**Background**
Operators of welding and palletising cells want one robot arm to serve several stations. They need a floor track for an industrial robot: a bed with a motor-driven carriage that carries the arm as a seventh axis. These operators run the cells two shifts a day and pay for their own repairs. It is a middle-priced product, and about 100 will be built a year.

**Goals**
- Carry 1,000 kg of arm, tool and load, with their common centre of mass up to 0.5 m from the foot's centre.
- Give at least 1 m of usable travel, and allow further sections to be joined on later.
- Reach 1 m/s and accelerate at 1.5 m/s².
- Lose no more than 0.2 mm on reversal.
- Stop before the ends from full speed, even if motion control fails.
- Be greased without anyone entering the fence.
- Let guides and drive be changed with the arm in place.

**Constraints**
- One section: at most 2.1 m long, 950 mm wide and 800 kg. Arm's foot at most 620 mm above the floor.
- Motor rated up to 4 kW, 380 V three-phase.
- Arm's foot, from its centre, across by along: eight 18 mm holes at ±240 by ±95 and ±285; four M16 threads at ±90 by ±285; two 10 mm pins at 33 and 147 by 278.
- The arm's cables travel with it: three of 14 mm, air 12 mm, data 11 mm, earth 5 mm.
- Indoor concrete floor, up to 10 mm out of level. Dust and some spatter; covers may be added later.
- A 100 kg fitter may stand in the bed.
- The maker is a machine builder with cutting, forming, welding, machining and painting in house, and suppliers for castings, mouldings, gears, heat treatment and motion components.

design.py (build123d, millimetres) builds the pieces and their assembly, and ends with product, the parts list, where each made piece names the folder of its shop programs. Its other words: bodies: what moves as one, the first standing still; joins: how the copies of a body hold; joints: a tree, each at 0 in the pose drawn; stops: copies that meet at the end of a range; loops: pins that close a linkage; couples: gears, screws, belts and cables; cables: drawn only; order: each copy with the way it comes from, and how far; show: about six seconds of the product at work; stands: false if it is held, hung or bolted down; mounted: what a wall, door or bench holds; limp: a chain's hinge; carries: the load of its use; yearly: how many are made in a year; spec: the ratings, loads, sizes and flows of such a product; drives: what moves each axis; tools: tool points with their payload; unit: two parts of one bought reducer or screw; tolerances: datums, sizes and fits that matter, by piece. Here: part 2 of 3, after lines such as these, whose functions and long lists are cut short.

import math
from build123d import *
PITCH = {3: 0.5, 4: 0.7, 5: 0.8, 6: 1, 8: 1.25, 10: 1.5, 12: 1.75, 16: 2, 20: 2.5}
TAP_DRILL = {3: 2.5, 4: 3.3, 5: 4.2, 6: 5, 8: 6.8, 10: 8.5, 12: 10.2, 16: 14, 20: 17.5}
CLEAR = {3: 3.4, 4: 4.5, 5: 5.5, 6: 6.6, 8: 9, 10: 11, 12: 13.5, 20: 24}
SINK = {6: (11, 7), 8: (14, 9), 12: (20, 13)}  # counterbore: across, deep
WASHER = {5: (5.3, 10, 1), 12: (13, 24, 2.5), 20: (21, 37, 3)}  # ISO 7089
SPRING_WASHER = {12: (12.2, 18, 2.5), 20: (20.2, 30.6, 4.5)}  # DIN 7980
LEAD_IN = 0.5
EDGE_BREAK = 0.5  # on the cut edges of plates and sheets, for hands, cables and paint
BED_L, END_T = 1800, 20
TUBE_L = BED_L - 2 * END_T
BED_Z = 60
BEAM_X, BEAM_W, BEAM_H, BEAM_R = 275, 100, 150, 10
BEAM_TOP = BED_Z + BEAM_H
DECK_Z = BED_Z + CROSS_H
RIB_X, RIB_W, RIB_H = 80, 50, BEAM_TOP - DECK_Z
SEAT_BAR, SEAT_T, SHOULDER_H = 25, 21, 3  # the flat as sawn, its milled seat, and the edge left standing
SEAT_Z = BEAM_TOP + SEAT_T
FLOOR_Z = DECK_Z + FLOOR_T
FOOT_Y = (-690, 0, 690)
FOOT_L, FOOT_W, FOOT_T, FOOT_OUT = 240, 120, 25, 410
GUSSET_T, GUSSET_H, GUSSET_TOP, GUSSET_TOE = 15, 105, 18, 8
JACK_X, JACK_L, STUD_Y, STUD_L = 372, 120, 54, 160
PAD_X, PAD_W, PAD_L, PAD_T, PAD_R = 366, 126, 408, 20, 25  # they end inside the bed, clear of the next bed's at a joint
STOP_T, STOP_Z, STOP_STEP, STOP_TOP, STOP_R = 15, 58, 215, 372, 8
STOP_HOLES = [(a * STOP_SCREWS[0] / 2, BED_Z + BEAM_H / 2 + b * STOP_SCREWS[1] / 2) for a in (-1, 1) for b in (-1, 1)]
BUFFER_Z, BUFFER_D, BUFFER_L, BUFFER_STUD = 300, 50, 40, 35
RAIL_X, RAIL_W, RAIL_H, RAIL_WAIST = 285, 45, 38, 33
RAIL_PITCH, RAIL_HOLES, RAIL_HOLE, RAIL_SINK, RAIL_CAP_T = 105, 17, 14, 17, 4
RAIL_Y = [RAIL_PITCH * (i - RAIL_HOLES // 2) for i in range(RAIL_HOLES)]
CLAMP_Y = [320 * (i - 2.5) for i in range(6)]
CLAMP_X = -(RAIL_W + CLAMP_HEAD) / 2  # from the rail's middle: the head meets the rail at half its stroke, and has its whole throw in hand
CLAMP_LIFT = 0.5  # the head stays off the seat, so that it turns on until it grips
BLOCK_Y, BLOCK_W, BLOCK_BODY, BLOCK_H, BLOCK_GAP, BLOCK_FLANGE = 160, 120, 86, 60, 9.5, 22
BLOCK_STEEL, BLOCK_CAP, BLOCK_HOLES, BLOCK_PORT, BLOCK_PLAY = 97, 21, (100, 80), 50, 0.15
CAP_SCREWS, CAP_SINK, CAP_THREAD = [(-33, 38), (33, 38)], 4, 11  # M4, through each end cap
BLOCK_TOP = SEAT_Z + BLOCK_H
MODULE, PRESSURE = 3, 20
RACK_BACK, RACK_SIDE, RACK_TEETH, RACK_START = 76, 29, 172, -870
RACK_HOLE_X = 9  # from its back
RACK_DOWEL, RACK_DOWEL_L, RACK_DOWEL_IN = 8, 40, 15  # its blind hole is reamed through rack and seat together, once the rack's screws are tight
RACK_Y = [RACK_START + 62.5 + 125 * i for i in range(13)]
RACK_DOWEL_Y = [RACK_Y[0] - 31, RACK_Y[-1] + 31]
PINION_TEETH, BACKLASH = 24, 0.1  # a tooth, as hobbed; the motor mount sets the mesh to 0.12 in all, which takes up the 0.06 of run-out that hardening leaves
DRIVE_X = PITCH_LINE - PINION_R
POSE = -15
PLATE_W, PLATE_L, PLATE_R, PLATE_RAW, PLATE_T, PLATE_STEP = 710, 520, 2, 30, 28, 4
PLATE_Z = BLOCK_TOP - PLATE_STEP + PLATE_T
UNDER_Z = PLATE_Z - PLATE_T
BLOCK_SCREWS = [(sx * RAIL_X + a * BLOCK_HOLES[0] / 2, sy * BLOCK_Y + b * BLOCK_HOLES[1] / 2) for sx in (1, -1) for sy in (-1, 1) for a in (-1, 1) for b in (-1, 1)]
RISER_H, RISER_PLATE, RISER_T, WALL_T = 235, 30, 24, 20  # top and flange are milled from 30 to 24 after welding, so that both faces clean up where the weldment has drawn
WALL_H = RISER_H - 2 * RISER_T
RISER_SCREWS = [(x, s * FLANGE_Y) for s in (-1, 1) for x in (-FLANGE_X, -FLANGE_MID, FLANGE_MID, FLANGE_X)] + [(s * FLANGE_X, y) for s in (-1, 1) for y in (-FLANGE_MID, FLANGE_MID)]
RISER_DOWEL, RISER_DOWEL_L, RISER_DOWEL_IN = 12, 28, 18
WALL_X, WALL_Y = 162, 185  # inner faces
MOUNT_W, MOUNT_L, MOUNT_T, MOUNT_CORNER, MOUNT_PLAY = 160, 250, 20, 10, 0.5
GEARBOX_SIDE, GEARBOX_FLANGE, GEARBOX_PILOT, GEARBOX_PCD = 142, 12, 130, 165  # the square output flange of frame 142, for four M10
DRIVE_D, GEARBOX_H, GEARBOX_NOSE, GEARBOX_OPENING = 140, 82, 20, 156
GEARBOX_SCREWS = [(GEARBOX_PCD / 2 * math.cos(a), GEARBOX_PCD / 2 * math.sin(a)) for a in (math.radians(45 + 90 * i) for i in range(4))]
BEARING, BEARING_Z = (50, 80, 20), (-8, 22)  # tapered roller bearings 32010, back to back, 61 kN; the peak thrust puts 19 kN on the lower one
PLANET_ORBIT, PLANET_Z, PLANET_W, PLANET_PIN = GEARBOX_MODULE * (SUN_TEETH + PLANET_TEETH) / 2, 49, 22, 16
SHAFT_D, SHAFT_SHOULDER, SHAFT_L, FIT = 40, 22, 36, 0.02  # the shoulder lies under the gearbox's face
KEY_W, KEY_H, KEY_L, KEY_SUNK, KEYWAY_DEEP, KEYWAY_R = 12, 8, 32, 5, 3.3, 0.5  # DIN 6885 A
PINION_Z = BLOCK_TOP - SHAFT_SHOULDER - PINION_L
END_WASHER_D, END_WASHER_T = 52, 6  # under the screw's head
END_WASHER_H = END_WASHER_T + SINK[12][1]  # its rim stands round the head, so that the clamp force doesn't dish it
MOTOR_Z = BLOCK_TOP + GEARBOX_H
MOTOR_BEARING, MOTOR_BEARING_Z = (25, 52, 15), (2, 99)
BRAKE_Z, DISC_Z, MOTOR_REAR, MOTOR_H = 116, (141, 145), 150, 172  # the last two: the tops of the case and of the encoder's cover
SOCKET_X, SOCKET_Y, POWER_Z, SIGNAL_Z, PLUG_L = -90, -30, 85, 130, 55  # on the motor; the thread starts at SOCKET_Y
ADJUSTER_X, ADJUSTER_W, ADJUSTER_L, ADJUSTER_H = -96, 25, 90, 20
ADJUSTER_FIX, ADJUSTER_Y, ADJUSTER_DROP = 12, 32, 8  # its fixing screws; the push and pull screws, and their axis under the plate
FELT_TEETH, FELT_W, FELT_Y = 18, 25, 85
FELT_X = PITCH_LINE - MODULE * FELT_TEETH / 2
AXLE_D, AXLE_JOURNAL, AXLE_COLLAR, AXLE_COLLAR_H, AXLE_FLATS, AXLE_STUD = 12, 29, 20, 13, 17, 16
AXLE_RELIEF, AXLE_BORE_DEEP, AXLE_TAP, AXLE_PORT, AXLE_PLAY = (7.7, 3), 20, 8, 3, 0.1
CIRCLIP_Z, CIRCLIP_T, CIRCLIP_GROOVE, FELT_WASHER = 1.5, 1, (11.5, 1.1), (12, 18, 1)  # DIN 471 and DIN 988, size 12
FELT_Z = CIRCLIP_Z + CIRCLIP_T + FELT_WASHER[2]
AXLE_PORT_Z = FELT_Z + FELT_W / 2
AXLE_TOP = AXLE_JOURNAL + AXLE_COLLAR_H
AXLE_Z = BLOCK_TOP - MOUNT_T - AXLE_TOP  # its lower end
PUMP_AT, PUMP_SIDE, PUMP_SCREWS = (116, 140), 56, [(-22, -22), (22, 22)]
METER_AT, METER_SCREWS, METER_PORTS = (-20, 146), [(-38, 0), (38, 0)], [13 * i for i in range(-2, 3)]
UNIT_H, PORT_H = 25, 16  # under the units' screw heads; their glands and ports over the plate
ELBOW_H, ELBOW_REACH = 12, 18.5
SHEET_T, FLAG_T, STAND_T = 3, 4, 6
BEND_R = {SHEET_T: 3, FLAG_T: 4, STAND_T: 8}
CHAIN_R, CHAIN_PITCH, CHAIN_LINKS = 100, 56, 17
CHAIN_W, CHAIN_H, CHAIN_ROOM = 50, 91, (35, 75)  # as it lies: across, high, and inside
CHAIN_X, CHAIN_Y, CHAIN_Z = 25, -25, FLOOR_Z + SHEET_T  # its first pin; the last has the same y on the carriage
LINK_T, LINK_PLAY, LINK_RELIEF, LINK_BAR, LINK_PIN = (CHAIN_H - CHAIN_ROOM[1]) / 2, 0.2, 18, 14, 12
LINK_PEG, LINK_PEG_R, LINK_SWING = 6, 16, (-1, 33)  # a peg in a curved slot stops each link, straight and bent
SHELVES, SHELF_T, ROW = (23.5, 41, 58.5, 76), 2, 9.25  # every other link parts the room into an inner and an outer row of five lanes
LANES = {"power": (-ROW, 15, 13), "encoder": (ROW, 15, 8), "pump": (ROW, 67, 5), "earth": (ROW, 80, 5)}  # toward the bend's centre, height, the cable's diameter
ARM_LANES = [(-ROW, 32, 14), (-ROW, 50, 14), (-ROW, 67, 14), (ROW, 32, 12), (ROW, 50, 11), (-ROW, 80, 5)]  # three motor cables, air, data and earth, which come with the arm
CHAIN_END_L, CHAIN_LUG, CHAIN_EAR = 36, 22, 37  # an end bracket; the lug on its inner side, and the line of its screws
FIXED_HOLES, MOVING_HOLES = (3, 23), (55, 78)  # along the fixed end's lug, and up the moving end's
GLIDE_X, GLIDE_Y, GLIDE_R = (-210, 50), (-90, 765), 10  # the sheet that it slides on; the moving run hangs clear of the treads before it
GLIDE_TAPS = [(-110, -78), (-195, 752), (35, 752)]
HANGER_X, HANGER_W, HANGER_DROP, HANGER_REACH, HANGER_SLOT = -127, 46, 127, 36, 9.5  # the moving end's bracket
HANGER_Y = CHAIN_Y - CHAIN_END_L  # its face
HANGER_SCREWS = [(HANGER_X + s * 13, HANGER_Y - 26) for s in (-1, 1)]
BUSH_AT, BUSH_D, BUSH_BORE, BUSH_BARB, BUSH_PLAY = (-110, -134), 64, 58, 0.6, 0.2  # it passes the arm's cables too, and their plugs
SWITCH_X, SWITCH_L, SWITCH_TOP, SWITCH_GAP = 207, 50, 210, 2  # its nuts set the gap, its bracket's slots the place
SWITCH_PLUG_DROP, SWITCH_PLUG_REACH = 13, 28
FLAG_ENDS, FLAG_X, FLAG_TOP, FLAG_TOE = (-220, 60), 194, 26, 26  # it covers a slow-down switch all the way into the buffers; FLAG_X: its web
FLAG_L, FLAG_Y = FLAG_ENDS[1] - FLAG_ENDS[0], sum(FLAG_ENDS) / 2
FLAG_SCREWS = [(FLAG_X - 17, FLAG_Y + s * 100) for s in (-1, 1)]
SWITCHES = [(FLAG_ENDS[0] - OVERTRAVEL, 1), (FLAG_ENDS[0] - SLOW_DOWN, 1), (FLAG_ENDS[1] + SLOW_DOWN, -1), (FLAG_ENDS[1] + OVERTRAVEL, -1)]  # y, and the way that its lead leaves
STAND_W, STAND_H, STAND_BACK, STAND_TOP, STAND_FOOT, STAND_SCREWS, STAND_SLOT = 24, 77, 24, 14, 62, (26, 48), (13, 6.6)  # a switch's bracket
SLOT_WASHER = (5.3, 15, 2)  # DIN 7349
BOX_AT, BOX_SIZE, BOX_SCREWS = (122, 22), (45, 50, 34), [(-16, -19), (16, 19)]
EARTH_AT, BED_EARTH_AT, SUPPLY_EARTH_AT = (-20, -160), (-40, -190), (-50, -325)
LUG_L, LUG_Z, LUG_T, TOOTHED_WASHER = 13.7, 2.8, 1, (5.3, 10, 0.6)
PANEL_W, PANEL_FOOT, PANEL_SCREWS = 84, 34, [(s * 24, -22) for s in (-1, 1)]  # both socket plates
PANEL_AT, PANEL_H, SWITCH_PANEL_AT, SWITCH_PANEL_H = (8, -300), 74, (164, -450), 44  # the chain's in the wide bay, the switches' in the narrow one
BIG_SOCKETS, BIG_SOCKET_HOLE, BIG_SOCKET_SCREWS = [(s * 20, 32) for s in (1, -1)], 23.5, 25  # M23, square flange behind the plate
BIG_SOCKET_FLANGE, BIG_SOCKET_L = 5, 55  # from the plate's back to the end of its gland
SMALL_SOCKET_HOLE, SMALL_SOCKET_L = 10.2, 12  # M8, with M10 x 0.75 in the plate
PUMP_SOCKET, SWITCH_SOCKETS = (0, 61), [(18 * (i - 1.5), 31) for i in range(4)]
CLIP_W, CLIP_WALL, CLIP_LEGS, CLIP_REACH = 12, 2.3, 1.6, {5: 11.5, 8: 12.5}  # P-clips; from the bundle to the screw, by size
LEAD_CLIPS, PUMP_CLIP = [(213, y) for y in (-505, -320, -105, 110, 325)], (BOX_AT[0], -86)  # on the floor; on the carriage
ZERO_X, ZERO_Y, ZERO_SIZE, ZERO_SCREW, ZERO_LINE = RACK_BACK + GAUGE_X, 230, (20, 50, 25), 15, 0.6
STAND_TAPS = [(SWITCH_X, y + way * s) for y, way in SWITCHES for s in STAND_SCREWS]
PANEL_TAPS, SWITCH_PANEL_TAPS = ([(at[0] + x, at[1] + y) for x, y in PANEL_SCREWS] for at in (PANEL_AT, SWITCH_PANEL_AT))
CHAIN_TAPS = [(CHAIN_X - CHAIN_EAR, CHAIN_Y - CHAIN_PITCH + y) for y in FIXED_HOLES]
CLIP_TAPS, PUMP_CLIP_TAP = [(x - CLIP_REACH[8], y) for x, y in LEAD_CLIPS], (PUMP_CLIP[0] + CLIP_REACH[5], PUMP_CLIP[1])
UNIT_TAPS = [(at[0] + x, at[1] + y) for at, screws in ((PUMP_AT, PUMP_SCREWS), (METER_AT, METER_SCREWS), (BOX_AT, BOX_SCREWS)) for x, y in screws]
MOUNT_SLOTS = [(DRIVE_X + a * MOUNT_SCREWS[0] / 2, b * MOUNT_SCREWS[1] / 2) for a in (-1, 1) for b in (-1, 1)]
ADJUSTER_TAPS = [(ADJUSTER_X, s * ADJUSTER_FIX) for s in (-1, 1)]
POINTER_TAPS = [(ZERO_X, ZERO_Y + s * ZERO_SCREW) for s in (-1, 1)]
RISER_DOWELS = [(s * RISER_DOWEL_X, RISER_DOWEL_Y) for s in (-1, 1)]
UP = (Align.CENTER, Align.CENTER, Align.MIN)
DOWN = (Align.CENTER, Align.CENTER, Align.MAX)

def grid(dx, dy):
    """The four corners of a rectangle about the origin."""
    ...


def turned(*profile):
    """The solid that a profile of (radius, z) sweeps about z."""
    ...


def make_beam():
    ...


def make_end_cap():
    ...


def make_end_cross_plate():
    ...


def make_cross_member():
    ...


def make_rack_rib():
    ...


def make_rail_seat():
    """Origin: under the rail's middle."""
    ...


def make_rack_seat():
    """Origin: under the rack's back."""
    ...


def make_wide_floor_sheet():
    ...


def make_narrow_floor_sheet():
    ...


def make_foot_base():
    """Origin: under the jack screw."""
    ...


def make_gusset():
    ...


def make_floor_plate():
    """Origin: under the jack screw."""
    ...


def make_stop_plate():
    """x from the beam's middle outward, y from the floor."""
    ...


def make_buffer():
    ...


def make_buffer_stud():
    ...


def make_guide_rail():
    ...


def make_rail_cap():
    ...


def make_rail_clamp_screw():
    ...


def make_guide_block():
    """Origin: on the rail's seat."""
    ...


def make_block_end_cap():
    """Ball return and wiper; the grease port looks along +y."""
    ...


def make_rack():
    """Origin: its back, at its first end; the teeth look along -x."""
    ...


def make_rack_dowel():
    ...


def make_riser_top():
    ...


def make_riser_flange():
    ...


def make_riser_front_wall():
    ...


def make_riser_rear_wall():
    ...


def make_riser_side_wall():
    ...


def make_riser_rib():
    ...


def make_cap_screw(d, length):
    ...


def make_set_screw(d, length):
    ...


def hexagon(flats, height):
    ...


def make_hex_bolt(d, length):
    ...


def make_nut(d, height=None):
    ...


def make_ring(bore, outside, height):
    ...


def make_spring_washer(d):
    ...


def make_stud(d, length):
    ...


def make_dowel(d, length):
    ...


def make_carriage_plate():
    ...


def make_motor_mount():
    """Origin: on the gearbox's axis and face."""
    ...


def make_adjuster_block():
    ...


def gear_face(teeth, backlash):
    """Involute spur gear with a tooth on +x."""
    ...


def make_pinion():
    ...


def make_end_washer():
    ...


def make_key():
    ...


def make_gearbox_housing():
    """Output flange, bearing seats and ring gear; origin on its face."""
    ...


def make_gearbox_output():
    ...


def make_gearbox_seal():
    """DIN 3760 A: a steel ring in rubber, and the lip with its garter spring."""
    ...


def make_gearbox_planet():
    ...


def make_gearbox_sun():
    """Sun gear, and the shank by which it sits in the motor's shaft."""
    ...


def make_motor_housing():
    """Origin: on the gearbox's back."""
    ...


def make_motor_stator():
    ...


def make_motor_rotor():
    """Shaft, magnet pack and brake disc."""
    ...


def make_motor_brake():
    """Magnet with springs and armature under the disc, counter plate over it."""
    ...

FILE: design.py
def make_motor_encoder():
    with BuildPart() as encoder:
        add(turned((4.1, MOTOR_REAR + 1), (14, MOTOR_REAR + 1), (14, MOTOR_REAR), (28, MOTOR_REAR), (28, MOTOR_H - 4), (0, MOTOR_H - 4), (0, MOTOR_REAR + 12), (4.1, MOTOR_REAR + 12)))
    return encoder.part


def make_encoder_cover():
    r = DRIVE_D / 2 - 3
    with BuildPart() as cover:
        add(turned((r - 4, MOTOR_REAR), (r, MOTOR_REAR), (r - 1, MOTOR_H - 3), (r - 4, MOTOR_H), (0, MOTOR_H), (0, MOTOR_H - 2), (r - 5, MOTOR_H - 2.5)))
    return cover.part


def make_motor_plug():
    with BuildPart() as plug:
        add(turned((11.5, 0), (14, 0), (14, 20), (12.5, 21), (12.5, 42), (11, 43), (11, PLUG_L - 2), (9, PLUG_L), (0, PLUG_L), (0, 10), (11.5, 10)))
    return plug.part


# ---- Lubrication


def make_felt_axle():
    """Origin: on its lower end, where the grease goes in."""
    r, collar, top = (AXLE_D - AXLE_PLAY) / 2, AXLE_COLLAR / 2, AXLE_TOP
    neck, tip = AXLE_RELIEF[0] / 2, top + AXLE_STUD
    with BuildPart() as axle:
        add(turned((0, 0), (r - LEAD_IN, 0), (r, LEAD_IN), (r, AXLE_JOURNAL), (collar, AXLE_JOURNAL), (collar, top), (neck, top), (neck, top + AXLE_RELIEF[1]),
                   (10 / 2, top + AXLE_RELIEF[1]), (10 / 2, tip - 1), (10 / 2 - 1, tip), (0, tip)))
        with Locations(*[(s * (AXLE_FLATS + AXLE_COLLAR) / 2, 0, AXLE_JOURNAL) for s in (-1, 1)]):
            Box(AXLE_COLLAR, AXLE_COLLAR, AXLE_COLLAR_H, align=UP, mode=Mode.SUBTRACT)
        with Locations((0, 0, CIRCLIP_Z)):
            add(make_ring(CIRCLIP_GROOVE[0], AXLE_COLLAR, CIRCLIP_GROOVE[1]), mode=Mode.SUBTRACT)
        Cylinder(6 / 2, AXLE_TAP, align=UP, mode=Mode.SUBTRACT)
        Cylinder(TAP_DRILL[6] / 2, AXLE_BORE_DEEP, align=UP, mode=Mode.SUBTRACT)
        with Locations(Location((0, 0, AXLE_PORT_Z), (0, 90, 0))):
            Cylinder(AXLE_PORT / 2, AXLE_D, mode=Mode.SUBTRACT)
    return axle.part


def make_circlip():
    inner, lug, gap = CIRCLIP_GROOVE[0] / 2, 3.3, 3.3
    with BuildPart() as ring:
        with BuildSketch():
            with Locations((0, 0.4)):
                Circle(inner + 1.4)
            Rectangle(3 * gap, inner + lug, align=(Align.CENTER, Align.MAX))
            Circle(inner + lug, mode=Mode.INTERSECT)
            Circle(inner, mode=Mode.SUBTRACT)
            Rectangle(gap, inner + lug, align=(Align.CENTER, Align.MAX), mode=Mode.SUBTRACT)
            with Locations((-gap, -6.5), (gap, -6.5)):  # for the pliers
                Circle(1.7 / 2, mode=Mode.SUBTRACT)
        extrude(amount=CIRCLIP_T)
    return ring.part


def make_felt_gear():
    with BuildPart() as gear:
        extrude(gear_face(FELT_TEETH, 2 * BACKLASH), amount=FELT_W)
        Hole(AXLE_D / 2)
    return gear.part


def make_elbow():
    """The tube leaves along +x."""
    with BuildPart() as elbow:
        add(hexagon(10, 4))
        Cylinder(6 / 2, 6, align=DOWN)
        Cylinder(4.8, ELBOW_H + 5.2, align=UP)
        with Locations(Location((0, 0, ELBOW_H), (0, 90, 0))):
            Cylinder(4.5, ELBOW_REACH, align=UP)
            Cylinder(2.1, ELBOW_REACH, align=UP, mode=Mode.SUBTRACT)
        Hole(1.4, ELBOW_H)
    return elbow.part


def make_grease_nipple():
    """Its head looks along +x."""
    with BuildPart() as nipple:
        with BuildSketch():
            RegularPolygon(9 / 2, 6, major_radius=False, rotation=30)
        extrude(amount=12.5)
        Cylinder(6 / 2, 5.5, align=DOWN)
        with Locations(Location((0, 0, 8), (0, 90, 0))):
            add(turned((0, 0), (3, 0), (3, 4.5), (2.45, 5.9), (2.45, 7.3), (3.25, 8.3), (3.25, 9.4), (1.6, 12), (0, 12)))
        with Locations((0, 0, 8)):
            Cylinder(1.25, 13.5, align=DOWN, mode=Mode.SUBTRACT)
    return nipple.part


def make_grease_pump():
    with BuildPart() as pump:
        with BuildSketch():
            RectangleRounded(PUMP_SIDE, PUMP_SIDE, 6)
        extrude(amount=UNIT_H)
        Cylinder(25, 60, align=UP)
        with Locations(Location((0, 0, PORT_H), (90, 0, 0)), Location((0, 0, PORT_H), (0, -90, 0))):  # cable gland, outlet
            Cylinder(6, PUMP_SIDE / 2 + 10, align=UP)
        with Locations(*PUMP_SCREWS):
            Hole(CLEAR[5] / 2)
    return pump.part


def make_grease_cartridge():
    with BuildPart() as cartridge:
        add(turned((0, 60), (25, 60), (25, 130), (21, 136), (0, 136)))
    return cartridge.part


def make_distributor():
    with BuildPart() as block:
        Box(90, 24, UNIT_H, align=UP)
        with Locations(*[(x, 0, UNIT_H) for x in METER_PORTS]):
            Cylinder(4.5, 8, align=UP)
        with Locations(Location((45, 0, PORT_H), (0, 90, 0))):
            Cylinder(4.5, 8, align=UP)
        with Locations(*METER_SCREWS):
            Hole(CLEAR[5] / 2)
    return block.part


# ---- Wiring


def bent_strip(path, width, t=SHEET_T):
    """Sheet along a middle line of (y, z) corners, bent at each, across x."""
    with BuildPart(mode=Mode.PRIVATE) as strip:
        with BuildSketch(Plane.YZ):
            with BuildLine():
                FilletPolyline(*path, radius=BEND_R[t] + t / 2)
            trace(line_width=t)
        extrude(amount=width / 2, both=True)
    return strip.part


# Middle lines of the brackets
HANGER_PATH = [(-HANGER_REACH, -FLAG_T / 2), (-FLAG_T / 2, -FLAG_T / 2), (-FLAG_T / 2, -HANGER_DROP)]
FLAG_DROP = UNDER_Z - SWITCH_TOP - SWITCH_GAP
FLAG_PATH = [(-FLAG_TOP, -FLAG_T / 2), (0, -FLAG_T / 2), (0, FLAG_T / 2 - FLAG_DROP), (FLAG_TOE, FLAG_T / 2 - FLAG_DROP)]
STAND_PATH = [(STAND_FOOT, STAND_T / 2), (-STAND_BACK, STAND_T / 2), (-STAND_BACK, STAND_H - STAND_T / 2), (STAND_TOP, STAND_H - STAND_T / 2)]
PANEL_PATH, SWITCH_PANEL_PATH = ([(-PANEL_FOOT, SHEET_T / 2), (SHEET_T / 2, SHEET_T / 2), (SHEET_T / 2, h)] for h in (PANEL_H, SWITCH_PANEL_H))
HANGER_SLOTS = [(CHAIN_X - 2 * CHAIN_R + CHAIN_EAR - HANGER_X, CHAIN_Z + z - UNDER_Z) for z in MOVING_HOLES]
FLAG_HOLES = [(y - FLAG_Y, x - FLAG_X) for x, y in FLAG_SCREWS]


def make_chain_bracket():
    with BuildPart() as bracket:
        add(bent_strip(HANGER_PATH, HANGER_W, FLAG_T))
        with Locations(*[(x - HANGER_X, y - HANGER_Y) for x, y in HANGER_SCREWS]):
            Hole(CLEAR[5] / 2)
        with BuildSketch(Plane.XZ):  # they take up the height of the welded floor
            with Locations(*HANGER_SLOTS):
                SlotOverall(HANGER_SLOT, CLEAR[6], rotation=90)
        extrude(amount=FLAG_T, mode=Mode.SUBTRACT)
    return bracket.part


def make_switch_flag():
    with BuildPart() as flag:
        add(bent_strip(FLAG_PATH, FLAG_L, FLAG_T))
        with Locations(*FLAG_HOLES):
            Hole(CLEAR[5] / 2)
    return flag.part


def make_switch_bracket():
    with BuildPart() as bracket:
        add(bent_strip(STAND_PATH, STAND_W, STAND_T))
        with Locations((0, 0, STAND_H)):
            Hole(CLEAR[12] / 2, STAND_T)
        with BuildSketch():
            with Locations(*[(0, y) for y in STAND_SCREWS]):
                SlotOverall(*STAND_SLOT, rotation=90)
        extrude(amount=STAND_T, mode=Mode.SUBTRACT)
    return bracket.part


def socket_plate(path, small, big=()):
    with BuildPart() as plate:
        add(bent_strip(path, PANEL_W))
        with Locations(*PANEL_SCREWS):
            Hole(CLEAR[5] / 2)
        with BuildSketch(Plane.XZ):
            with Locations(*small):
                Circle(SMALL_SOCKET_HOLE / 2)
            for spot in big:
                with Locations(spot):
                    Circle(BIG_SOCKET_HOLE / 2)
                    with GridLocations(BIG_SOCKET_SCREWS, BIG_SOCKET_SCREWS, 2, 2):
                        Circle(CLEAR[3] / 2)
        extrude(amount=-SHEET_T, mode=Mode.SUBTRACT)
    return plate.part


def make_connector_plate():
    return socket_plate(PANEL_PATH, [PUMP_SOCKET], BIG_SOCKETS)


def make_switch_socket_plate():
    return socket_plate(SWITCH_PANEL_PATH, SWITCH_SOCKETS)


def make_zero_block():
    with BuildPart() as block:
        Box(*ZERO_SIZE, align=UP)
        with Locations(*[(0, s * ZERO_SCREW, ZERO_SIZE[2]) for s in (-1, 1)]):
            CounterBoreHole(CLEAR[6] / 2, SINK[6][0] / 2, SINK[6][1])
        with BuildSketch(Plane.YZ):  # the line that is read
            with Locations((0, ZERO_SIZE[2])):
                RegularPolygon(ZERO_LINE, 4)
        extrude(amount=ZERO_SIZE[0] / 2, both=True, mode=Mode.SUBTRACT)
    return block.part


def make_switch():
    """Origin: on its sensing face."""
    with BuildPart() as switch:
        Cylinder(12 / 2, SWITCH_L, align=DOWN)
        chamfer(switch.edges().filter_by(GeomType.CIRCLE), LEAD_IN)
    return switch.part


def make_switch_plug():
    """Origin: on the switch's tail; the lead leaves along +y."""
    with BuildPart() as plug:
        add(turned((0, -19), (6.5, -19), (6.5, -4), (7.3, -4), (7.3, 7), (12 / 2, 7), (12 / 2, 0), (0, 0)))
        with Locations(Location((0, 0, -SWITCH_PLUG_DROP), (-90, 0, 0))):
            Cylinder(5, SWITCH_PLUG_REACH, align=UP)
    return plug.part


def make_big_socket():
    """Origin: on the plate's back; a closed shell with a gland covers its contacts and grips the cable."""
    end = -BIG_SOCKET_L
    with BuildPart() as socket:
        with BuildSketch():
            RectangleRounded(32, 32, 3)
            with GridLocations(BIG_SOCKET_SCREWS, BIG_SOCKET_SCREWS, 2, 2):
                Circle(3 / 2, mode=Mode.SUBTRACT)
        extrude(amount=-BIG_SOCKET_FLANGE)
        add(turned((0, end), (9, end), (11, end + 2), (11, end + 12), (13, end + 13), (13, 0), (23 / 2, 0), (23 / 2, 21), (11, 22), (9, 22), (9, 10), (0, 10)))
        with Locations((9, 0, 10)):  # its key
            Box(2, 2, 12, align=UP)
    return socket.part


def make_small_socket():
    """It has the pins, so that the cabinet's live cable has none."""
    with BuildPart() as socket:
        add(turned((0, -SMALL_SOCKET_L), (10 / 2, -SMALL_SOCKET_L), (10 / 2, 0), (13 / 2, 0), (13 / 2, 3), (8 / 2, 3), (8 / 2, 10), (2.8, 10), (2.8, 3), (0, 3)))
    return socket.part


def make_control_socket_nut():
    with BuildPart() as nut:
        add(hexagon(12, 2.5))
        Hole(10 / 2)
    return nut.part


def make_clip(d):
    """The bundle runs along y, and the screw is at +x."""
    r = d / 2 + CLIP_WALL
    with BuildPart() as clip:
        with BuildSketch(Plane.XZ):
            Rectangle(CLIP_REACH[d] + CLIP_W / 2, CLIP_LEGS, align=(Align.MIN, Align.MIN))
            with Locations((0, r)):
                Circle(r)
                Circle(d / 2, mode=Mode.SUBTRACT)
        extrude(amount=CLIP_W / 2, both=True)
        with Locations((CLIP_REACH[d], 0)):
            Hole(WASHER[5][0] / 2)
    return clip.part


def make_junction_box():
    w, length, h = BOX_SIZE
    with BuildPart() as box:
        with BuildSketch():
            RectangleRounded(w, length, 4)
        extrude(amount=h)
        with Locations((0, 0, 3)):
            Box(20, length - 8, h - 6, align=UP, mode=Mode.SUBTRACT)
            Box(w - 6, 24, h - 6, align=UP, mode=Mode.SUBTRACT)
            Box(30, 12, 10, align=UP)  # terminals
        with Locations(Location((0, 0, PORT_H), (90, 0, 0))):
            for s in (-1, 1):
                with Locations((0, 0, s * length / 2)):
                    Cylinder(12 / 2, 8, mode=Mode.SUBTRACT)
        with Locations(*[(x, y, h) for x, y in BOX_SCREWS]):
            CounterBoreHole(CLEAR[5] / 2, 4.5, h - UNIT_H)
    return box.part


def make_gland():
    with BuildPart() as gland:
        add(hexagon(15, 3.5))
        add(turned((3, -8), (6, -8), (6, 5.5), (8.4, 5.5), (8.4, 16), (6, 22), (3, 22)))
        Hole(6 / 2)
    return gland.part


def make_cable_bush():
    """It lines the whole hole, and its four barbed fingers snap out under the plate."""
    r, bore, barb, catch = (BUSH_D - BUSH_PLAY) / 2, BUSH_BORE / 2, BUSH_D / 2 + BUSH_BARB, -PLATE_T - BUSH_PLAY
    end = catch - 4
    with BuildPart() as bush:
        add(turned((bore + 1, end), (r - LEAD_IN, end), (barb, catch - 1), (barb, catch), (r, catch), (r, 0), (r + 3, 0), (r + 3, 2), (bore + 1, 2), (bore, 1), (bore, end + 1)))
        with Locations((0, 0, end)):
            with PolarLocations(r, 4, 45):
                Box(10, 3, 24, align=UP, mode=Mode.SUBTRACT)
    return bush.part


def make_ring_terminal():
    """The wire leaves along +x."""
    with BuildPart() as terminal:
        Cylinder(9.5 / 2, LUG_T, align=UP)
        Box(8.1, 4.8, LUG_T, align=(Align.MIN, Align.CENTER, Align.MIN))
        with Locations(Location((7.5, 0, LUG_Z), (0, 90, 0))):
            Cylinder(LUG_Z, LUG_L - 7.5, align=UP)
            Cylinder(LUG_Z - 1, LUG_L - 7.5, align=UP, mode=Mode.SUBTRACT)
        Hole(5.3 / 2)
    return terminal.part


def make_glide_sheet():
    with BuildPart() as sheet:
        with BuildSketch():
            with Locations((sum(GLIDE_X) / 2, sum(GLIDE_Y) / 2)):
                RectangleRounded(GLIDE_X[1] - GLIDE_X[0], GLIDE_Y[1] - GLIDE_Y[0], GLIDE_R)
        extrude(amount=SHEET_T)
        chamfer(sheet.edges().group_by(Axis.Z)[-1], EDGE_BREAK)
        with Locations(*GLIDE_TAPS, *CHAIN_TAPS):
            Hole(CLEAR[6] / 2)
    return sheet.part


def make_chain_link():
    """Origin: under the hole that takes the pin of the link before; the chain runs along +x and bends toward +y."""
    lap, bar = (LINK_T + LINK_PLAY) / 2, (CHAIN_W - CHAIN_ROOM[0]) / 2
    with BuildPart() as link:
        with BuildSketch():
            with Locations((CHAIN_PITCH / 2, 0)):
                SlotCenterToCenter(CHAIN_PITCH, CHAIN_W)
        extrude(amount=LINK_T)
        chamfer(link.faces().sort_by(Axis.Z)[0].edges(), 1)
        for x, z in ((0, LINK_T - lap), (CHAIN_PITCH, 0)):  # the side plate is halved where it laps its neighbours
            with BuildSketch(Plane.XY.offset(z)):
                with Locations((x, 0)):
                    Circle(CHAIN_W / 2 + LINK_PLAY)
                    Rectangle(2 * LINK_RELIEF, 2 * CHAIN_W)
            extrude(amount=lap, mode=Mode.SUBTRACT)
        with BuildSketch():
            Circle(LINK_PIN / 2)
            with BuildLine(mode=Mode.PRIVATE):
                swing = CenterArc((0, 0), LINK_PEG_R, 180 - LINK_SWING[1], LINK_SWING[1] - LINK_SWING[0])
            SlotArc(swing, LINK_PEG)
        extrude(amount=LINK_T, mode=Mode.SUBTRACT)
        for x, d in ((CHAIN_PITCH, LINK_PIN), (CHAIN_PITCH - LINK_PEG_R, LINK_PEG)):
            with Locations((x, 0, LINK_PLAY)):
                Cylinder((d - LINK_PLAY) / 2, lap, align=UP)
        mirror(about=Plane.XY.offset(CHAIN_H / 2))
        with Locations(*[(CHAIN_PITCH / 2, s * (CHAIN_W - bar) / 2, LINK_T) for s in (-1, 1)]):  # cross bars, which snap open
            Box(LINK_BAR, bar, CHAIN_ROOM[1], align=UP)
    return link.part


def make_separator_link():
    with BuildPart() as link:
        add(make_chain_link())
        with Locations((CHAIN_PITCH / 2, 0, LINK_T)):
            Box(LINK_BAR, SHELF_T, CHAIN_ROOM[1], align=UP)
        with Locations(*[(CHAIN_PITCH / 2, 0, z) for z in SHELVES]):
            Box(LINK_BAR, CHAIN_ROOM[0], SHELF_T)
    return link.part


def make_chain_fixed_end():
    """A link's pin end, with a foot."""
    back = CHAIN_PITCH - CHAIN_END_L
    with BuildPart() as end:
        add(make_chain_link())
        split(bisect_by=Plane.YZ.offset(back), keep=Keep.TOP)
        with Locations((sum(FIXED_HOLES) / 2, CHAIN_W / 2 + CHAIN_LUG, 0)):
            Box(CHAIN_END_L, CHAIN_LUG + 1, LINK_T, align=(Align.CENTER, Align.MAX, Align.MIN))
        with Locations(*[(x, CHAIN_EAR) for x in FIXED_HOLES]):
            Hole(CLEAR[5] / 2)
    return end.part


def make_chain_moving_end():
    """A link's other end, with a flange that has two threaded inserts."""
    with BuildPart() as end:
        add(make_chain_link())
        split(bisect_by=Plane.YZ.offset(CHAIN_END_L), keep=Keep.BOTTOM)
        with Locations((CHAIN_END_L, CHAIN_W / 2 - 1, CHAIN_H)):
            Box(LINK_BAR + 1, CHAIN_LUG + 1, CHAIN_H / 2 + 2, align=(Align.MAX, Align.MIN, Align.MAX))
        with Locations(*[Location((CHAIN_END_L, CHAIN_EAR, z), (0, 90, 0)) for z in MOVING_HOLES]):
            Hole(5 / 2, LINK_BAR + 1)
    return end.part


def make_cable_clamp():
    """The slit rubber pad in a chain's end, which grips each cable in its lane."""
    with BuildPart() as pad:
        with BuildSketch(Plane.YZ.offset(CHAIN_PITCH / 2)):
            with Locations((0, CHAIN_H / 2)):
                Rectangle(*CHAIN_ROOM)
            for y, z, d in (*LANES.values(), *ARM_LANES):
                with Locations((y, z)):
                    Circle(d / 2, mode=Mode.SUBTRACT)
        extrude(amount=LINK_BAR / 2, both=True)
    return pad.part


# ---- Where each copy stands

X, Y, Z = Vector(1, 0, 0), Vector(0, 1, 0), Vector(0, 0, 1)


def upright(x, y, z, way=X):
    """A flat piece stood on edge, with its x along way."""
    return Location(Plane((x, y, z), way, way.cross(Z)))


def facing(x, y, z, way, side=None):
    """The piece's z along way, and its x along side."""
    return Location(Plane((x, y, z), side or (Y if way.X else X), way))


def raised(places, height):
    return [place * Pos(0, 0, height) for place in places]


def over_floor(spots, height):
    return [Pos(x, y, FLOOR_Z + height) for x, y in spots]


def in_mesh(y, teeth):
    """The turn of a gear that runs in the rack at y on the carriage."""
    return Rot(0, 0, -math.degrees((POSE + y - RACK_START) / (MODULE * teeth / 2)))


def chain_spot(along, run):
    """The point so far along the chain's line, whose fixed run is so long: straight, a half circle, and straight back."""
    turn = min(max(along - run, 0) / CHAIN_R, math.pi)
    back = max(along - run - math.pi * CHAIN_R, 0)
    return Vector(CHAIN_X - CHAIN_R * (1 - math.cos(turn)), CHAIN_Y + min(along, run) + CHAIN_R * math.sin(turn) - back, CHAIN_Z)


def chain_pins(at):
    """The chain's pins with the carriage at y = at: they lie a pitch apart on its line, and the bend rolls until the last one meets the carriage."""
    run = (CHAIN_LINKS * CHAIN_PITCH - math.pi * CHAIN_R + at) / 2
    for _ in range(5):
        along, pins = 0, [chain_spot(0, run)]
        for _ in range(CHAIN_LINKS):
            for _ in range(5):
                along += CHAIN_PITCH - (chain_spot(along, run) - pins[-1]).length
            pins.append(chain_spot(along, run))
        run += (at + CHAIN_Y - pins[-1].Y) / 2
    return pins


def chain_bends(at):
    """The angle of each link to the one before."""
    pins = chain_pins(at)
    ways = [Y, *(b - a for a, b in zip(pins, pins[1:]))]
    return [a.get_angle(b) for a, b in zip(ways, ways[1:])]


SIDES = [Rot(0, 0, 0), Rot(0, 0, 180)]
ENDS = (-TUBE_L / 2, BED_L / 2)
FEET = [side * Pos(JACK_X, y) for side in SIDES for y in FOOT_Y]
STUDS = [foot * Pos(0, s * STUD_Y) for foot in FEET for s in (-1, 1)]
STOPS = [side * upright(BEAM_X, y, 0) for side in SIDES for y in (-BED_L / 2, BED_L / 2 + STOP_T)]
OUTSIDES = [facing(s * BEAM_X, e * (BED_L / 2 + STOP_T), 0, Y * e, X * -e) for s, e in ((1, -1), (1, 1), (-1, 1), (-1, -1))]
STOP_SEATS = [face * Pos(*spot) for face in OUTSIDES for spot in STOP_HOLES]
BUFFER_SEATS = [face * Pos(0, BUFFER_Z) for face in OUTSIDES]
BUFFERS = [seat * Pos(0, 0, -STOP_T) * Rot(180, 0, 0) for seat in BUFFER_SEATS]
RAILS = [side * Pos(RAIL_X, 0, SEAT_Z) for side in SIDES]
CARRIAGE = Pos(0, POSE, PLATE_Z)
UNDER = Pos(0, POSE, UNDER_Z)
CORNERS = [(1, -1), (1, 1), (-1, -1), (-1, 1)]
BLOCKS = [Pos(sx * RAIL_X, POSE + sy * BLOCK_Y, SEAT_Z) for sx, sy in CORNERS]
PORT_Y = BLOCK_STEEL / 2 + BLOCK_CAP
RISER_SEATS = [CARRIAGE * Pos(x, y, RISER_T) for x, y in RISER_SCREWS]
WALLS = CARRIAGE * Pos(0, 0, RISER_T)
DRIVE = Pos(DRIVE_X, POSE, BLOCK_TOP)
OUTPUT = DRIVE * in_mesh(0, PINION_TEETH)
MOTOR = Pos(DRIVE_X, POSE, MOTOR_Z)
PLANETS = [OUTPUT * Rot(0, 0, 120 * i) * Pos(PLANET_ORBIT, 0, PLANET_Z) for i in range(3)]
AXLE = Pos(FELT_X, POSE + FELT_Y, AXLE_Z)
ADJUSTER = UNDER * Pos(ADJUSTER_X, 0)
HANGER = UNDER * Pos(HANGER_X, HANGER_Y)
PANEL, SWITCH_PANEL = Pos(*PANEL_AT, FLOOR_Z), Pos(*SWITCH_PANEL_AT, FLOOR_Z)
SOCKETS = [PANEL * facing(x, SHEET_T, z, -Y) for x, z in BIG_SOCKETS]
CONTROL_SOCKETS = [panel * facing(x, 0, z, -Y) for panel, spots in ((PANEL, [PUMP_SOCKET]), (SWITCH_PANEL, SWITCH_SOCKETS)) for x, z in spots]
STANDS = [Pos(SWITCH_X, y, FLOOR_Z) * SIDES[way < 0] for y, way in SWITCHES]
PINS = chain_pins(POSE)
LINKS = [Location(Plane(a, b - a, Z)) for a, b in zip(PINS, PINS[1:])]
CHAIN_ENDS = [Location(Plane(PINS[0] - Y * CHAIN_PITCH, Y, Z)), Location(Plane(PINS[-1], -Y, Z))]
HANGER_SEATS = [HANGER * facing(x, -FLAG_T, z, -Y) for x, z in HANGER_SLOTS]
BRACKET_SEATS, PANEL_SEATS = over_floor(STAND_TAPS, STAND_T), over_floor(PANEL_TAPS + SWITCH_PANEL_TAPS, SHEET_T)
ANCHOR_SEATS, GLIDE_SEATS = over_floor(CHAIN_TAPS, SHEET_T + LINK_T), over_floor(GLIDE_TAPS, SHEET_T)
CLIP_SEATS = [*over_floor(CLIP_TAPS, CLIP_LEGS), CARRIAGE * Pos(*PUMP_CLIP_TAP, CLIP_LEGS)]
EARTHS = [Pos(*BED_EARTH_AT, FLOOR_Z) * Rot(0, 0, 90), CARRIAGE * Pos(*EARTH_AT) * SIDES[1], Pos(*SUPPLY_EARTH_AT, FLOOR_Z)]
FLIP = Rot(180, 0, 0)
STACK = WASHER[12][2] + SPRING_WASHER[12][2]
PUSH_L, PULL_L = 50, 55

PLACES = {
    "Beam": [side * Pos(BEAM_X, 0, BED_Z) for side in SIDES],
    "Beam end cap": [side * upright(BEAM_X, y, BED_Z + BEAM_H / 2) for side in SIDES for y in ENDS],
    "End cross plate": [upright(0, y, BED_Z) for y in ENDS],
    "Cross member": [Pos(0, y, BED_Z) * Rot(0, 0, 90) for y in FOOT_Y],
    "Rack rib": [Pos(RIB_X, 0, DECK_Z)],
    "Rail seat": raised(RAILS, -SEAT_T),
    "Rack seat": [Pos(RACK_BACK, 0, BEAM_TOP)],
    "Wide floor sheet": [Pos(0, 0, DECK_Z)],
    "Narrow floor sheet": [Pos(0, 0, DECK_Z)],
    "Foot base": raised(FEET, BED_Z - FOOT_T),
    "Gusset": [foot * upright(BEAM_X + BEAM_W / 2 - JACK_X, y, BED_Z) for foot in FEET for y in (GUSSET_T - FOOT_L / 2, FOOT_L / 2)],
    "Floor plate": FEET,
    "Hold-down stud": raised(STUDS, STUD_L),
    "Hold-down washer": raised(STUDS, BED_Z),
    "Hold-down spring washer": raised(STUDS, BED_Z + WASHER[20][2]),
    "Hold-down nut": raised(STUDS, BED_Z + WASHER[20][2] + SPRING_WASHER[20][2]),
    "Jack screw": raised(FEET, PAD_T + JACK_L),
    "Jack nut": raised(FEET, BED_Z),
    "Stop plate": STOPS,
    "Stop washer": STOP_SEATS,
    "Stop spring washer": raised(STOP_SEATS, WASHER[12][2]),
    "Stop screw": raised(STOP_SEATS, STACK),
    "Buffer": BUFFERS,
    "Buffer stud": BUFFERS,
    "Buffer washer": BUFFER_SEATS,
    "Buffer nut": raised(BUFFER_SEATS, WASHER[12][2]),
    "Guide rail": RAILS,
    "Rail screw": [rail * Pos(0, y, RAIL_H - RAIL_SINK) for rail in RAILS for y in RAIL_Y],
    "Rail cap": [rail * Pos(0, y, RAIL_H) for rail in RAILS for y in RAIL_Y],
    "Rail clamp screw": [rail * Pos(CLAMP_X, y, CLAMP_LIFT) for rail in RAILS for y in CLAMP_Y],
    "Rack": [Pos(RACK_BACK, RACK_START, SEAT_Z)],
    "Rack screw": [Pos(RACK_BACK - RACK_HOLE_X, y, SEAT_Z + RACK_SIDE - SINK[8][1]) for y in RACK_Y],

    "Rack dowel": [Pos(RACK_BACK - RACK_HOLE_X, y, SEAT_Z - RACK_DOWEL_IN) for y in RACK_DOWEL_Y],
    "Zero block": [Pos(ZERO_X, POSE + ZERO_Y, SEAT_Z + SHOULDER_H)],
    "Zero screw": [Pos(x, POSE + y, SEAT_Z + SHOULDER_H + ZERO_SIZE[2] - SINK[6][1]) for x, y in POINTER_TAPS],
    "Switch bracket": STANDS,
    "Proximity switch": [Pos(SWITCH_X, y, SWITCH_TOP) for y, _ in SWITCHES],
    "Switch nut": [Pos(SWITCH_X, y, FLOOR_Z + STAND_H + z) for z in (0, -STAND_T - 6) for y, _ in SWITCHES],
    "Switch plug": raised(STANDS, SWITCH_TOP - SWITCH_L - FLOOR_Z),
    "Bracket washer": BRACKET_SEATS,
    "Bracket screw": raised(BRACKET_SEATS, SLOT_WASHER[2]),
    "Lead clip": [Pos(x, y, FLOOR_Z) * SIDES[1] for x, y in LEAD_CLIPS],
    "Pump cable clip": [CARRIAGE * Pos(*PUMP_CLIP)],
    "Clip washer": CLIP_SEATS,
    "Clip screw": raised(CLIP_SEATS, WASHER[5][2]),
    "Connector plate": [PANEL],
    "Switch socket plate": [SWITCH_PANEL],
    "Connector plate screw": PANEL_SEATS,
    "Motor socket": SOCKETS,
    "Socket screw": [socket * Pos(x, y, SHEET_T) for socket in SOCKETS for x, y in grid(BIG_SOCKET_SCREWS, BIG_SOCKET_SCREWS)],
    "Control socket": CONTROL_SOCKETS,
    "Control socket nut": [socket * Pos(0, 0, -SHEET_T) * FLIP for socket in CONTROL_SOCKETS],
    "Earth washer": EARTHS,
    "Earth terminal": raised(EARTHS[:2], TOOTHED_WASHER[2]),
    "Earth screw": raised(EARTHS[:2], TOOTHED_WASHER[2] + LUG_T) + raised(EARTHS[2:], TOOTHED_WASHER[2]),
    "Glide sheet": [Pos(0, 0, FLOOR_Z)],
    "Glide sheet washer": GLIDE_SEATS,
    "Glide sheet screw": raised(GLIDE_SEATS, WASHER[5][2]),
    "Chain link": LINKS[::2],
    "Separator link": LINKS[1::2],
    "Chain fixed end": CHAIN_ENDS[:1],
    "Chain anchor washer": ANCHOR_SEATS,
    "Chain anchor screw": raised(ANCHOR_SEATS, WASHER[5][2]),
    "Chain moving end": CHAIN_ENDS[1:],
    "Cable clamp": CHAIN_ENDS,
    "Chain bracket": [HANGER],
    "Chain end washer": HANGER_SEATS,
    "Chain end screw": raised(HANGER_SEATS, SLOT_WASHER[2]),
    "Chain bracket screw, thread lock": [UNDER * Pos(x, y, -FLAG_T) * FLIP for x, y in HANGER_SCREWS],
    "Guide block": BLOCKS,
    "Block end cap": [block * side * Pos(0, PORT_Y - BLOCK_CAP / 2) for block in BLOCKS for side in SIDES],
    "End cap screw": [block * side * facing(x, PORT_Y - CAP_SINK, z, Y) for block in BLOCKS for side in SIDES for x, z in CAP_SCREWS],
    "Grease nipple": [block * facing(0, sy * PORT_Y, BLOCK_PORT, Y * sy, X * sx) for block, (sx, sy) in zip(BLOCKS, CORNERS)],
    "Grease elbow": [*(block * facing(0, -sy * PORT_Y, BLOCK_PORT, Y * -sy, X * -sx) for block, (sx, sy) in zip(BLOCKS, CORNERS)), AXLE * facing(0, 0, 0, -Z, -X)],
    "Carriage plate": [CARRIAGE],
    "Block screw": [CARRIAGE * Pos(x, y, -SINK[12][1]) for x, y in BLOCK_SCREWS],
    "Motor mount": [DRIVE],
    "Mount washer": [CARRIAGE * Pos(*spot) for spot in MOUNT_SLOTS],
    "Mount screw": [CARRIAGE * Pos(*spot, WASHER[12][2]) for spot in MOUNT_SLOTS],
    "Adjuster block": [ADJUSTER],
    "Adjuster screw": [UNDER * Pos(x, y, SINK[8][1] - ADJUSTER_H) * FLIP for x, y in ADJUSTER_TAPS],
    "Push screw": [UNDER * facing(DRIVE_X - MOUNT_W / 2 - PUSH_L, -ADJUSTER_Y, -ADJUSTER_DROP, -X)],
    "Push screw nut": [ADJUSTER * facing(-ADJUSTER_W / 2, -ADJUSTER_Y, -ADJUSTER_DROP, -X, Z)],
    "Pull screw": [ADJUSTER * facing(-ADJUSTER_W / 2, ADJUSTER_Y, -ADJUSTER_DROP, -X)],
    "Gearbox housing": [DRIVE],
    "Gearbox seal": [DRIVE * Pos(0, 0, -GEARBOX_NOSE)],
    "Gearbox bearing": [DRIVE * Pos(0, 0, z) for z in BEARING_Z],
    "Gearbox output": [OUTPUT],
    "Gearbox planet": PLANETS,
    "Gearbox sun": [DRIVE],
    "Gearbox screw": [DRIVE * Pos(x, y, GEARBOX_FLANGE) for x, y in GEARBOX_SCREWS],
    "Key": [OUTPUT * facing(SHAFT_D / 2 - KEY_SUNK, 0, -SHAFT_SHOULDER - SHAFT_L / 2, X, Z)],
    "Pinion": [OUTPUT * Pos(0, 0, PINION_Z - BLOCK_TOP)],
    "End washer": [OUTPUT * Pos(0, 0, PINION_Z - BLOCK_TOP - END_WASHER_H)],
    "Pinion screw, thread lock": [OUTPUT * Pos(0, 0, PINION_Z - BLOCK_TOP - END_WASHER_T) * FLIP],
    "Motor housing": [MOTOR],
    "Motor stator": [MOTOR],
    "Motor bearing": [MOTOR * Pos(0, 0, z) for z in MOTOR_BEARING_Z],
    "Motor rotor": [MOTOR],
    "Motor brake": [MOTOR],
    "Motor encoder": [MOTOR],
    "Encoder cover": [MOTOR],
    "Motor plug": [MOTOR * facing(SOCKET_X, SOCKET_Y, z, -Y) for z in (POWER_Z, SIGNAL_Z)],
    "Felt axle": [AXLE],
    "Felt gear": [AXLE * Pos(0, 0, FELT_Z) * in_mesh(FELT_Y, FELT_TEETH)],
    "Felt washer": [AXLE * Pos(0, 0, CIRCLIP_Z + CIRCLIP_T)],
    "Circlip": [AXLE * Pos(0, 0, CIRCLIP_Z)],
    "Grease pump": [CARRIAGE * Pos(*PUMP_AT)],
    "Grease cartridge": [CARRIAGE * Pos(*PUMP_AT)],
    "Grease distributor": [CARRIAGE * Pos(*METER_AT)],
    "Junction box": [CARRIAGE * Pos(*BOX_AT)],
    "Cable gland": [CARRIAGE * facing(BOX_AT[0], BOX_AT[1] + s * BOX_SIZE[1] / 2, PORT_H, Y * s) for s in (-1, 1)],
    "Unit screw": [CARRIAGE * Pos(x, y, UNIT_H) for x, y in UNIT_TAPS],
    "Cable bush": [CARRIAGE * Pos(*BUSH_AT)],
    "Switch flag": [UNDER * Pos(FLAG_X, FLAG_Y) * Rot(0, 0, -90)],
    "Flag screw, thread lock": [UNDER * Pos(x, y, -FLAG_T) * FLIP for x, y in FLAG_SCREWS],
    "Pointer": [UNDER * Pos(ZERO_X, ZERO_Y) * FLIP],
    "Pointer screw": [UNDER * Pos(x, y, SINK[6][1] - ZERO_SIZE[2]) * FLIP for x, y in POINTER_TAPS],
    "Riser dowel": [CARRIAGE * Pos(x, y, -RISER_DOWEL_IN) for x, y in RISER_DOWELS],
    "Riser flange": [CARRIAGE],
    "Riser front wall": [WALLS * upright(0, -WALL_Y, 0)],
    "Riser rear wall": [WALLS * upright(0, WALL_Y + WALL_T, 0)],
    "Riser side wall": [WALLS * side * upright(WALL_X, 0, 0, Y) for side in SIDES],
    "Riser rib": [WALLS * side * upright(x, WALL_Y + WALL_T, 0, Y) for side, xs in zip(SIDES, ((WALL_X, -WALL_X - WALL_T, -WALL_T / 2), (WALL_X, -WALL_X - WALL_T))) for x in xs],
    "Riser top": [WALLS * Pos(0, 0, WALL_H)],
    "Riser washer": RISER_SEATS,
    "Riser spring washer": raised(RISER_SEATS, WASHER[12][2]),
    "Riser screw": raised(RISER_SEATS, STACK),
}


def put(name, piece):
    return [place * piece for place in PLACES[name]]


if __name__ == "__main__":
    assembly = Compound(children=[
        *put("Beam", make_beam()),  # Beam
        *put("Beam end cap", make_end_cap()),  # Beam end cap
        *put("End cross plate", make_end_cross_plate()),  # End cross plate
        *put("Cross member", make_cross_member()),  # Cross member
        *put("Rack rib", make_rack_rib()),  # Rack rib
        *put("Rail seat", make_rail_seat()),  # Rail seat
        *put("Rack seat", make_rack_seat()),  # Rack seat
        *put("Wide floor sheet", make_wide_floor_sheet()),  # Wide floor sheet
        *put("Narrow floor sheet", make_narrow_floor_sheet()),  # Narrow floor sheet
        *put("Foot base", make_foot_base()),  # Foot base
        *put("Gusset", make_gusset()),  # Gusset
        *put("Floor plate", make_floor_plate()),  # Floor plate
        *put("Hold-down stud", make_stud(20, STUD_L)),  # Hold-down stud
        *put("Hold-down washer", make_ring(*WASHER[20])),  # Hold-down washer
        *put("Hold-down spring washer", make_spring_washer(20)),  # Hold-down spring washer
        *put("Hold-down nut", make_nut(20)),  # Hold-down nut
        *put("Jack screw", make_hex_bolt(20, JACK_L)),  # Jack screw
        *put("Jack nut", make_nut(20)),  # Jack nut
        *put("Stop plate", make_stop_plate()),  # Stop plate
        *put("Stop washer", make_ring(*WASHER[12])),  # Stop washer
        *put("Stop spring washer", make_spring_washer(12)),  # Stop spring washer
        *put("Stop screw", make_cap_screw(12, 40)),  # Stop screw
        *put("Buffer", make_buffer()),  # Buffer
        *put("Buffer stud", make_buffer_stud()),  # Buffer stud
        *put("Buffer washer", make_ring(*WASHER[12])),  # Buffer washer
        *put("Buffer nut", make_nut(12)),  # Buffer nut
        *put("Guide rail", make_guide_rail()),  # Guide rail
        *put("Rail screw", make_cap_screw(12, 40)),  # Rail screw
        *put("Rail cap", make_rail_cap()),  # Rail cap
        *put("Rail clamp screw", make_rail_clamp_screw()),  # Rail clamp screw
        *put("Rack", make_rack()),  # Rack
        *put("Rack screw", make_cap_screw(8, 35)),  # Rack screw
        *put("Rack dowel", make_rack_dowel()),  # Rack dowel
        *put("Zero block", make_zero_block()),  # Zero block
        *put("Zero screw", make_cap_screw(6, 30)),  # Zero screw
        *put("Switch bracket", make_switch_bracket()),  # Switch bracket
        *put("Proximity switch", make_switch()),  # Proximity switch
        *put("Switch nut", make_nut(12, 6)),  # Switch nut
        *put("Switch plug", make_switch_plug()),  # Switch plug
        *put("Bracket washer", make_ring(*SLOT_WASHER)),  # Bracket washer
        *put("Bracket screw", make_cap_screw(5, 16)),  # Bracket screw
        *put("Lead clip", make_clip(8)),  # Lead clip
        *put("Pump cable clip", make_clip(5)),  # Pump cable clip
        *put("Clip washer", make_ring(*WASHER[5])),  # Clip washer
        *put("Clip screw", make_cap_screw(5, 8)),  # Clip screw
        *put("Connector plate", make_connector_plate()),  # Connector plate
        *put("Switch socket plate", make_switch_socket_plate()),  # Switch socket plate
        *put("Connector plate screw", make_cap_screw(5, 8)),  # Connector plate screw
        *put("Motor socket", make_big_socket()),  # Motor socket
        *put("Socket screw", make_cap_screw(3, 8)),  # Socket screw
        *put("Control socket", make_small_socket()),  # Control socket
        *put("Control socket nut", make_control_socket_nut()),  # Control socket nut
        *put("Earth washer", make_ring(*TOOTHED_WASHER)),  # Earth washer
        *put("Earth terminal", make_ring_terminal()),  # Earth terminal
        *put("Earth screw", make_cap_screw(5, 8)),  # Earth screw
        *put("Glide sheet", make_glide_sheet()),  # Glide sheet
        *put("Glide sheet washer", make_ring(*WASHER[5])),  # Glide sheet washer
        *put("Glide sheet screw", make_cap_screw(5, 10)),  # Glide sheet screw
        *put("Chain link", make_chain_link()),  # Chain link
        *put("Separator link", make_separator_link()),  # Separator link
        *put("Chain fixed end", make_chain_fixed_end()),  # Chain fixed end
        *put("Chain anchor washer", make_ring(*WASHER[5])),  # Chain anchor washer
        *put("Chain anchor screw", make_cap_screw(5, 20)),  # Chain anchor screw
        *put("Chain moving end", make_chain_moving_end()),  # Chain moving end
        *put("Cable clamp", make_cable_clamp()),  # Cable clamp
        *put("Chain bracket", make_chain_bracket()),  # Chain bracket
        *put("Chain end washer", make_ring(*SLOT_WASHER)),  # Chain end washer
        *put("Chain end screw", make_cap_screw(5, 20)),  # Chain end screw
        *put("Chain bracket screw, thread lock", make_cap_screw(5, 12)),  # Chain bracket screw, thread lock
        *put("Guide block", make_guide_block()),  # Guide block
        *put("Block end cap", make_block_end_cap()),  # Block end cap
        *put("End cap screw", make_cap_screw(4, 25)),  # End cap screw
        *put("Grease nipple", make_grease_nipple()),  # Grease nipple
        *put("Grease elbow", make_elbow()),  # Grease elbow
        *put("Carriage plate", make_carriage_plate()),  # Carriage plate
        *put("Block screw", make_cap_screw(12, 30)),  # Block screw
        *put("Motor mount", make_motor_mount()),  # Motor mount
        *put("Mount washer", make_ring(*WASHER[12])),  # Mount washer
        *put("Mount screw", make_cap_screw(12, 45)),  # Mount screw
        *put("Adjuster block", make_adjuster_block()),  # Adjuster block
        *put("Adjuster screw", make_cap_screw(8, 25)),  # Adjuster screw
        *put("Push screw", make_set_screw(8, PUSH_L)),  # Push screw
        *put("Push screw nut", make_nut(8, 4)),  # Push screw nut
        *put("Pull screw", make_cap_screw(8, PULL_L)),  # Pull screw
        *put("Gearbox housing", make_gearbox_housing()),  # Gearbox housing
        *put("Gearbox seal", make_gearbox_seal()),  # Gearbox seal
        *put("Gearbox bearing", make_ring(*BEARING)),  # Gearbox bearing
        *put("Gearbox output", make_gearbox_output()),  # Gearbox output
        *put("Gearbox planet", make_gearbox_planet()),  # Gearbox planet
        *put("Gearbox sun", make_gearbox_sun()),  # Gearbox sun
        *put("Gearbox screw", make_cap_screw(10, 30)),  # Gearbox screw
        *put("Key", make_key()),  # Key
        *put("Pinion", make_pinion()),  # Pinion
        *put("End washer", make_end_washer()),  # End washer
        *put("Pinion screw, thread lock", make_cap_screw(12, 30)),  # Pinion screw, thread lock
        *put("Motor housing", make_motor_housing()),  # Motor housing
        *put("Motor stator", make_motor_stator()),  # Motor stator
        *put("Motor bearing", make_ring(*MOTOR_BEARING)),  # Motor bearing
        *put("Motor rotor", make_motor_rotor()),  # Motor rotor
        *put("Motor brake", make_motor_brake()),  # Motor brake
        *put("Motor encoder", make_motor_encoder()),  # Motor encoder
        *put("Encoder cover", make_encoder_cover()),  # Encoder cover
        *put("Motor plug", make_motor_plug()),  # Motor plug
        *put("Felt axle", make_felt_axle()),  # Felt axle
        *put("Felt gear", make_felt_gear()),  # Felt gear
        *put("Felt washer", make_ring(*FELT_WASHER)),  # Felt washer
        *put("Circlip", make_circlip()),  # Circlip
        *put("Grease pump", make_grease_pump()),  # Grease pump
        *put("Grease cartridge", make_grease_cartridge()),  # Grease cartridge
        *put("Grease distributor", make_distributor()),  # Grease distributor
        *put("Junction box", make_junction_box()),  # Junction box
        *put("Cable gland", make_gland()),  # Cable gland
        *put("Unit screw", make_cap_screw(5, 35)),  # Unit screw
        *put("Cable bush", make_cable_bush()),  # Cable bush
        *put("Switch flag", make_switch_flag()),  # Switch flag
        *put("Flag screw, thread lock", make_cap_screw(5, 12)),  # Flag screw, thread lock
        *put("Pointer", make_zero_block()),  # Pointer
        *put("Pointer screw", make_cap_screw(6, 30)),  # Pointer screw
        *put("Riser dowel", make_dowel(RISER_DOWEL, RISER_DOWEL_L)),  # Riser dowel
        *put("Riser flange", make_riser_flange()),  # Riser flange
        *put("Riser front wall", make_riser_front_wall()),  # Riser front wall
        *put("Riser rear wall", make_riser_rear_wall()),  # Riser rear wall
        *put("Riser side wall", make_riser_side_wall()),  # Riser side wall
        *put("Riser rib", make_riser_rib()),  # Riser rib
        *put("Riser top", make_riser_top()),  # Riser top
        *put("Riser washer", make_ring(*WASHER[12])),  # Riser washer
        *put("Riser spring washer", make_spring_washer(12)),  # Riser spring washer
        *put("Riser screw", make_cap_screw(12, 50)),  # Riser screw
    ])


# ---- The product


def every(*names):
    return [f"{name}-{i + 1}" for name in names for i in range(len(PLACES[name]))]


def some(name, *numbers):
    return [f"{name}-{n}" for n in numbers]


def made(name, finish, material="mild steel S235", folder=None, threads=()):
    return {name: {"folder": folder or name.lower().replace(" ", "_"), "material": material, "finish": finish, **({"threads": threads} if threads else {})}}


def standard(size, finish, *names):
    return {name: {"bought": size, "finish": finish} for name in names}


def unit(name, bought, material, finish, grams, *threads):
    return {name: {"bought": bought, "material": material, "finish": finish, "grams": grams, **({"threads": list(threads)} if threads else {})}}


def thread(d, start, end, male=False, pitch=None):
    return {"male": male, "d": d, "pitch": pitch or PITCH[d], "from": list(start), "to": list(end)}


def tapped(d, spots, z0, z1):
    return [thread(d, (x, y, z0), (x, y, z1)) for x, y in spots]


def step(copies, way=Z, travel=100):
    return {"put": copies, "from": list(way), "travel": travel}


def sideways(copies, lift, way):
    """Brought in from the side, and then set in place along z."""
    return {"put": copies, "path": [list(Z * lift), list(way * 150)]}


def in_turn(names, way=Z, travel=100):
    return [step(every(name), way, travel) for name in names]


def joined(kind, firsts, seconds):
    """Each of the firsts to one of the seconds, in equal shares."""
    return [[a, seconds[i * len(seconds) // len(firsts)], kind] for i, a in enumerate(firsts)]


def on_bed(x, y, z, way):
    return ["bed", [x, y, z], list(way)]


def on_carriage(x, y, z, way):
    return ["carriage", [x, POSE + y, z], list(way)]


def cable(d, finish, *points):
    return {"d": d, "finish": finish, "through": list(points)}


def through_chain(lane, bush_x, bush_y):
    """A cable's way along its lane in the chain, and up through the bush."""
    y, z, _ = LANES[lane]
    bodies = ["bed", *LINK_NAMES, "carriage"]
    spots = [Plane(place * Pos(CHAIN_PITCH / 2, y, z)) for place in (CHAIN_ENDS[0], *LINKS, CHAIN_ENDS[1])]
    return [*([body, list(spot.origin), list(spot.x_dir)] for body, spot in zip(bodies, spots)), on_carriage(BUSH_AT[0] + bush_x, BUSH_AT[1] + bush_y, PLATE_Z - 16, Z)]


def through_clip(x, y, way):
    return [on_bed(x, y + s * way.Y * CLIP_W, FLOOR_Z + 8 / 2 + CLIP_WALL, way) for s in (-1, 1)]


def socket_back(at, spot, depth, way):
    return on_bed(at[0] + spot[0], at[1] + depth, FLOOR_Z + spot[1], way)


def switch_lead(n, *way):
    y, out = SWITCHES[n]
    return cable(4, "black rubber", on_bed(SWITCH_X, y + SWITCH_PLUG_REACH * out, LEAD_Z, Y * out), *way)


def past_switch(n):
    """Between a switch's bracket and the beam."""
    y, out = SWITCHES[n]
    return [on_bed(LEAD_X, y - 2 * STAND_BACK * out, LEAD_Z, Y * out), on_bed(LEAD_X, y, LEAD_Z, Y * out)]
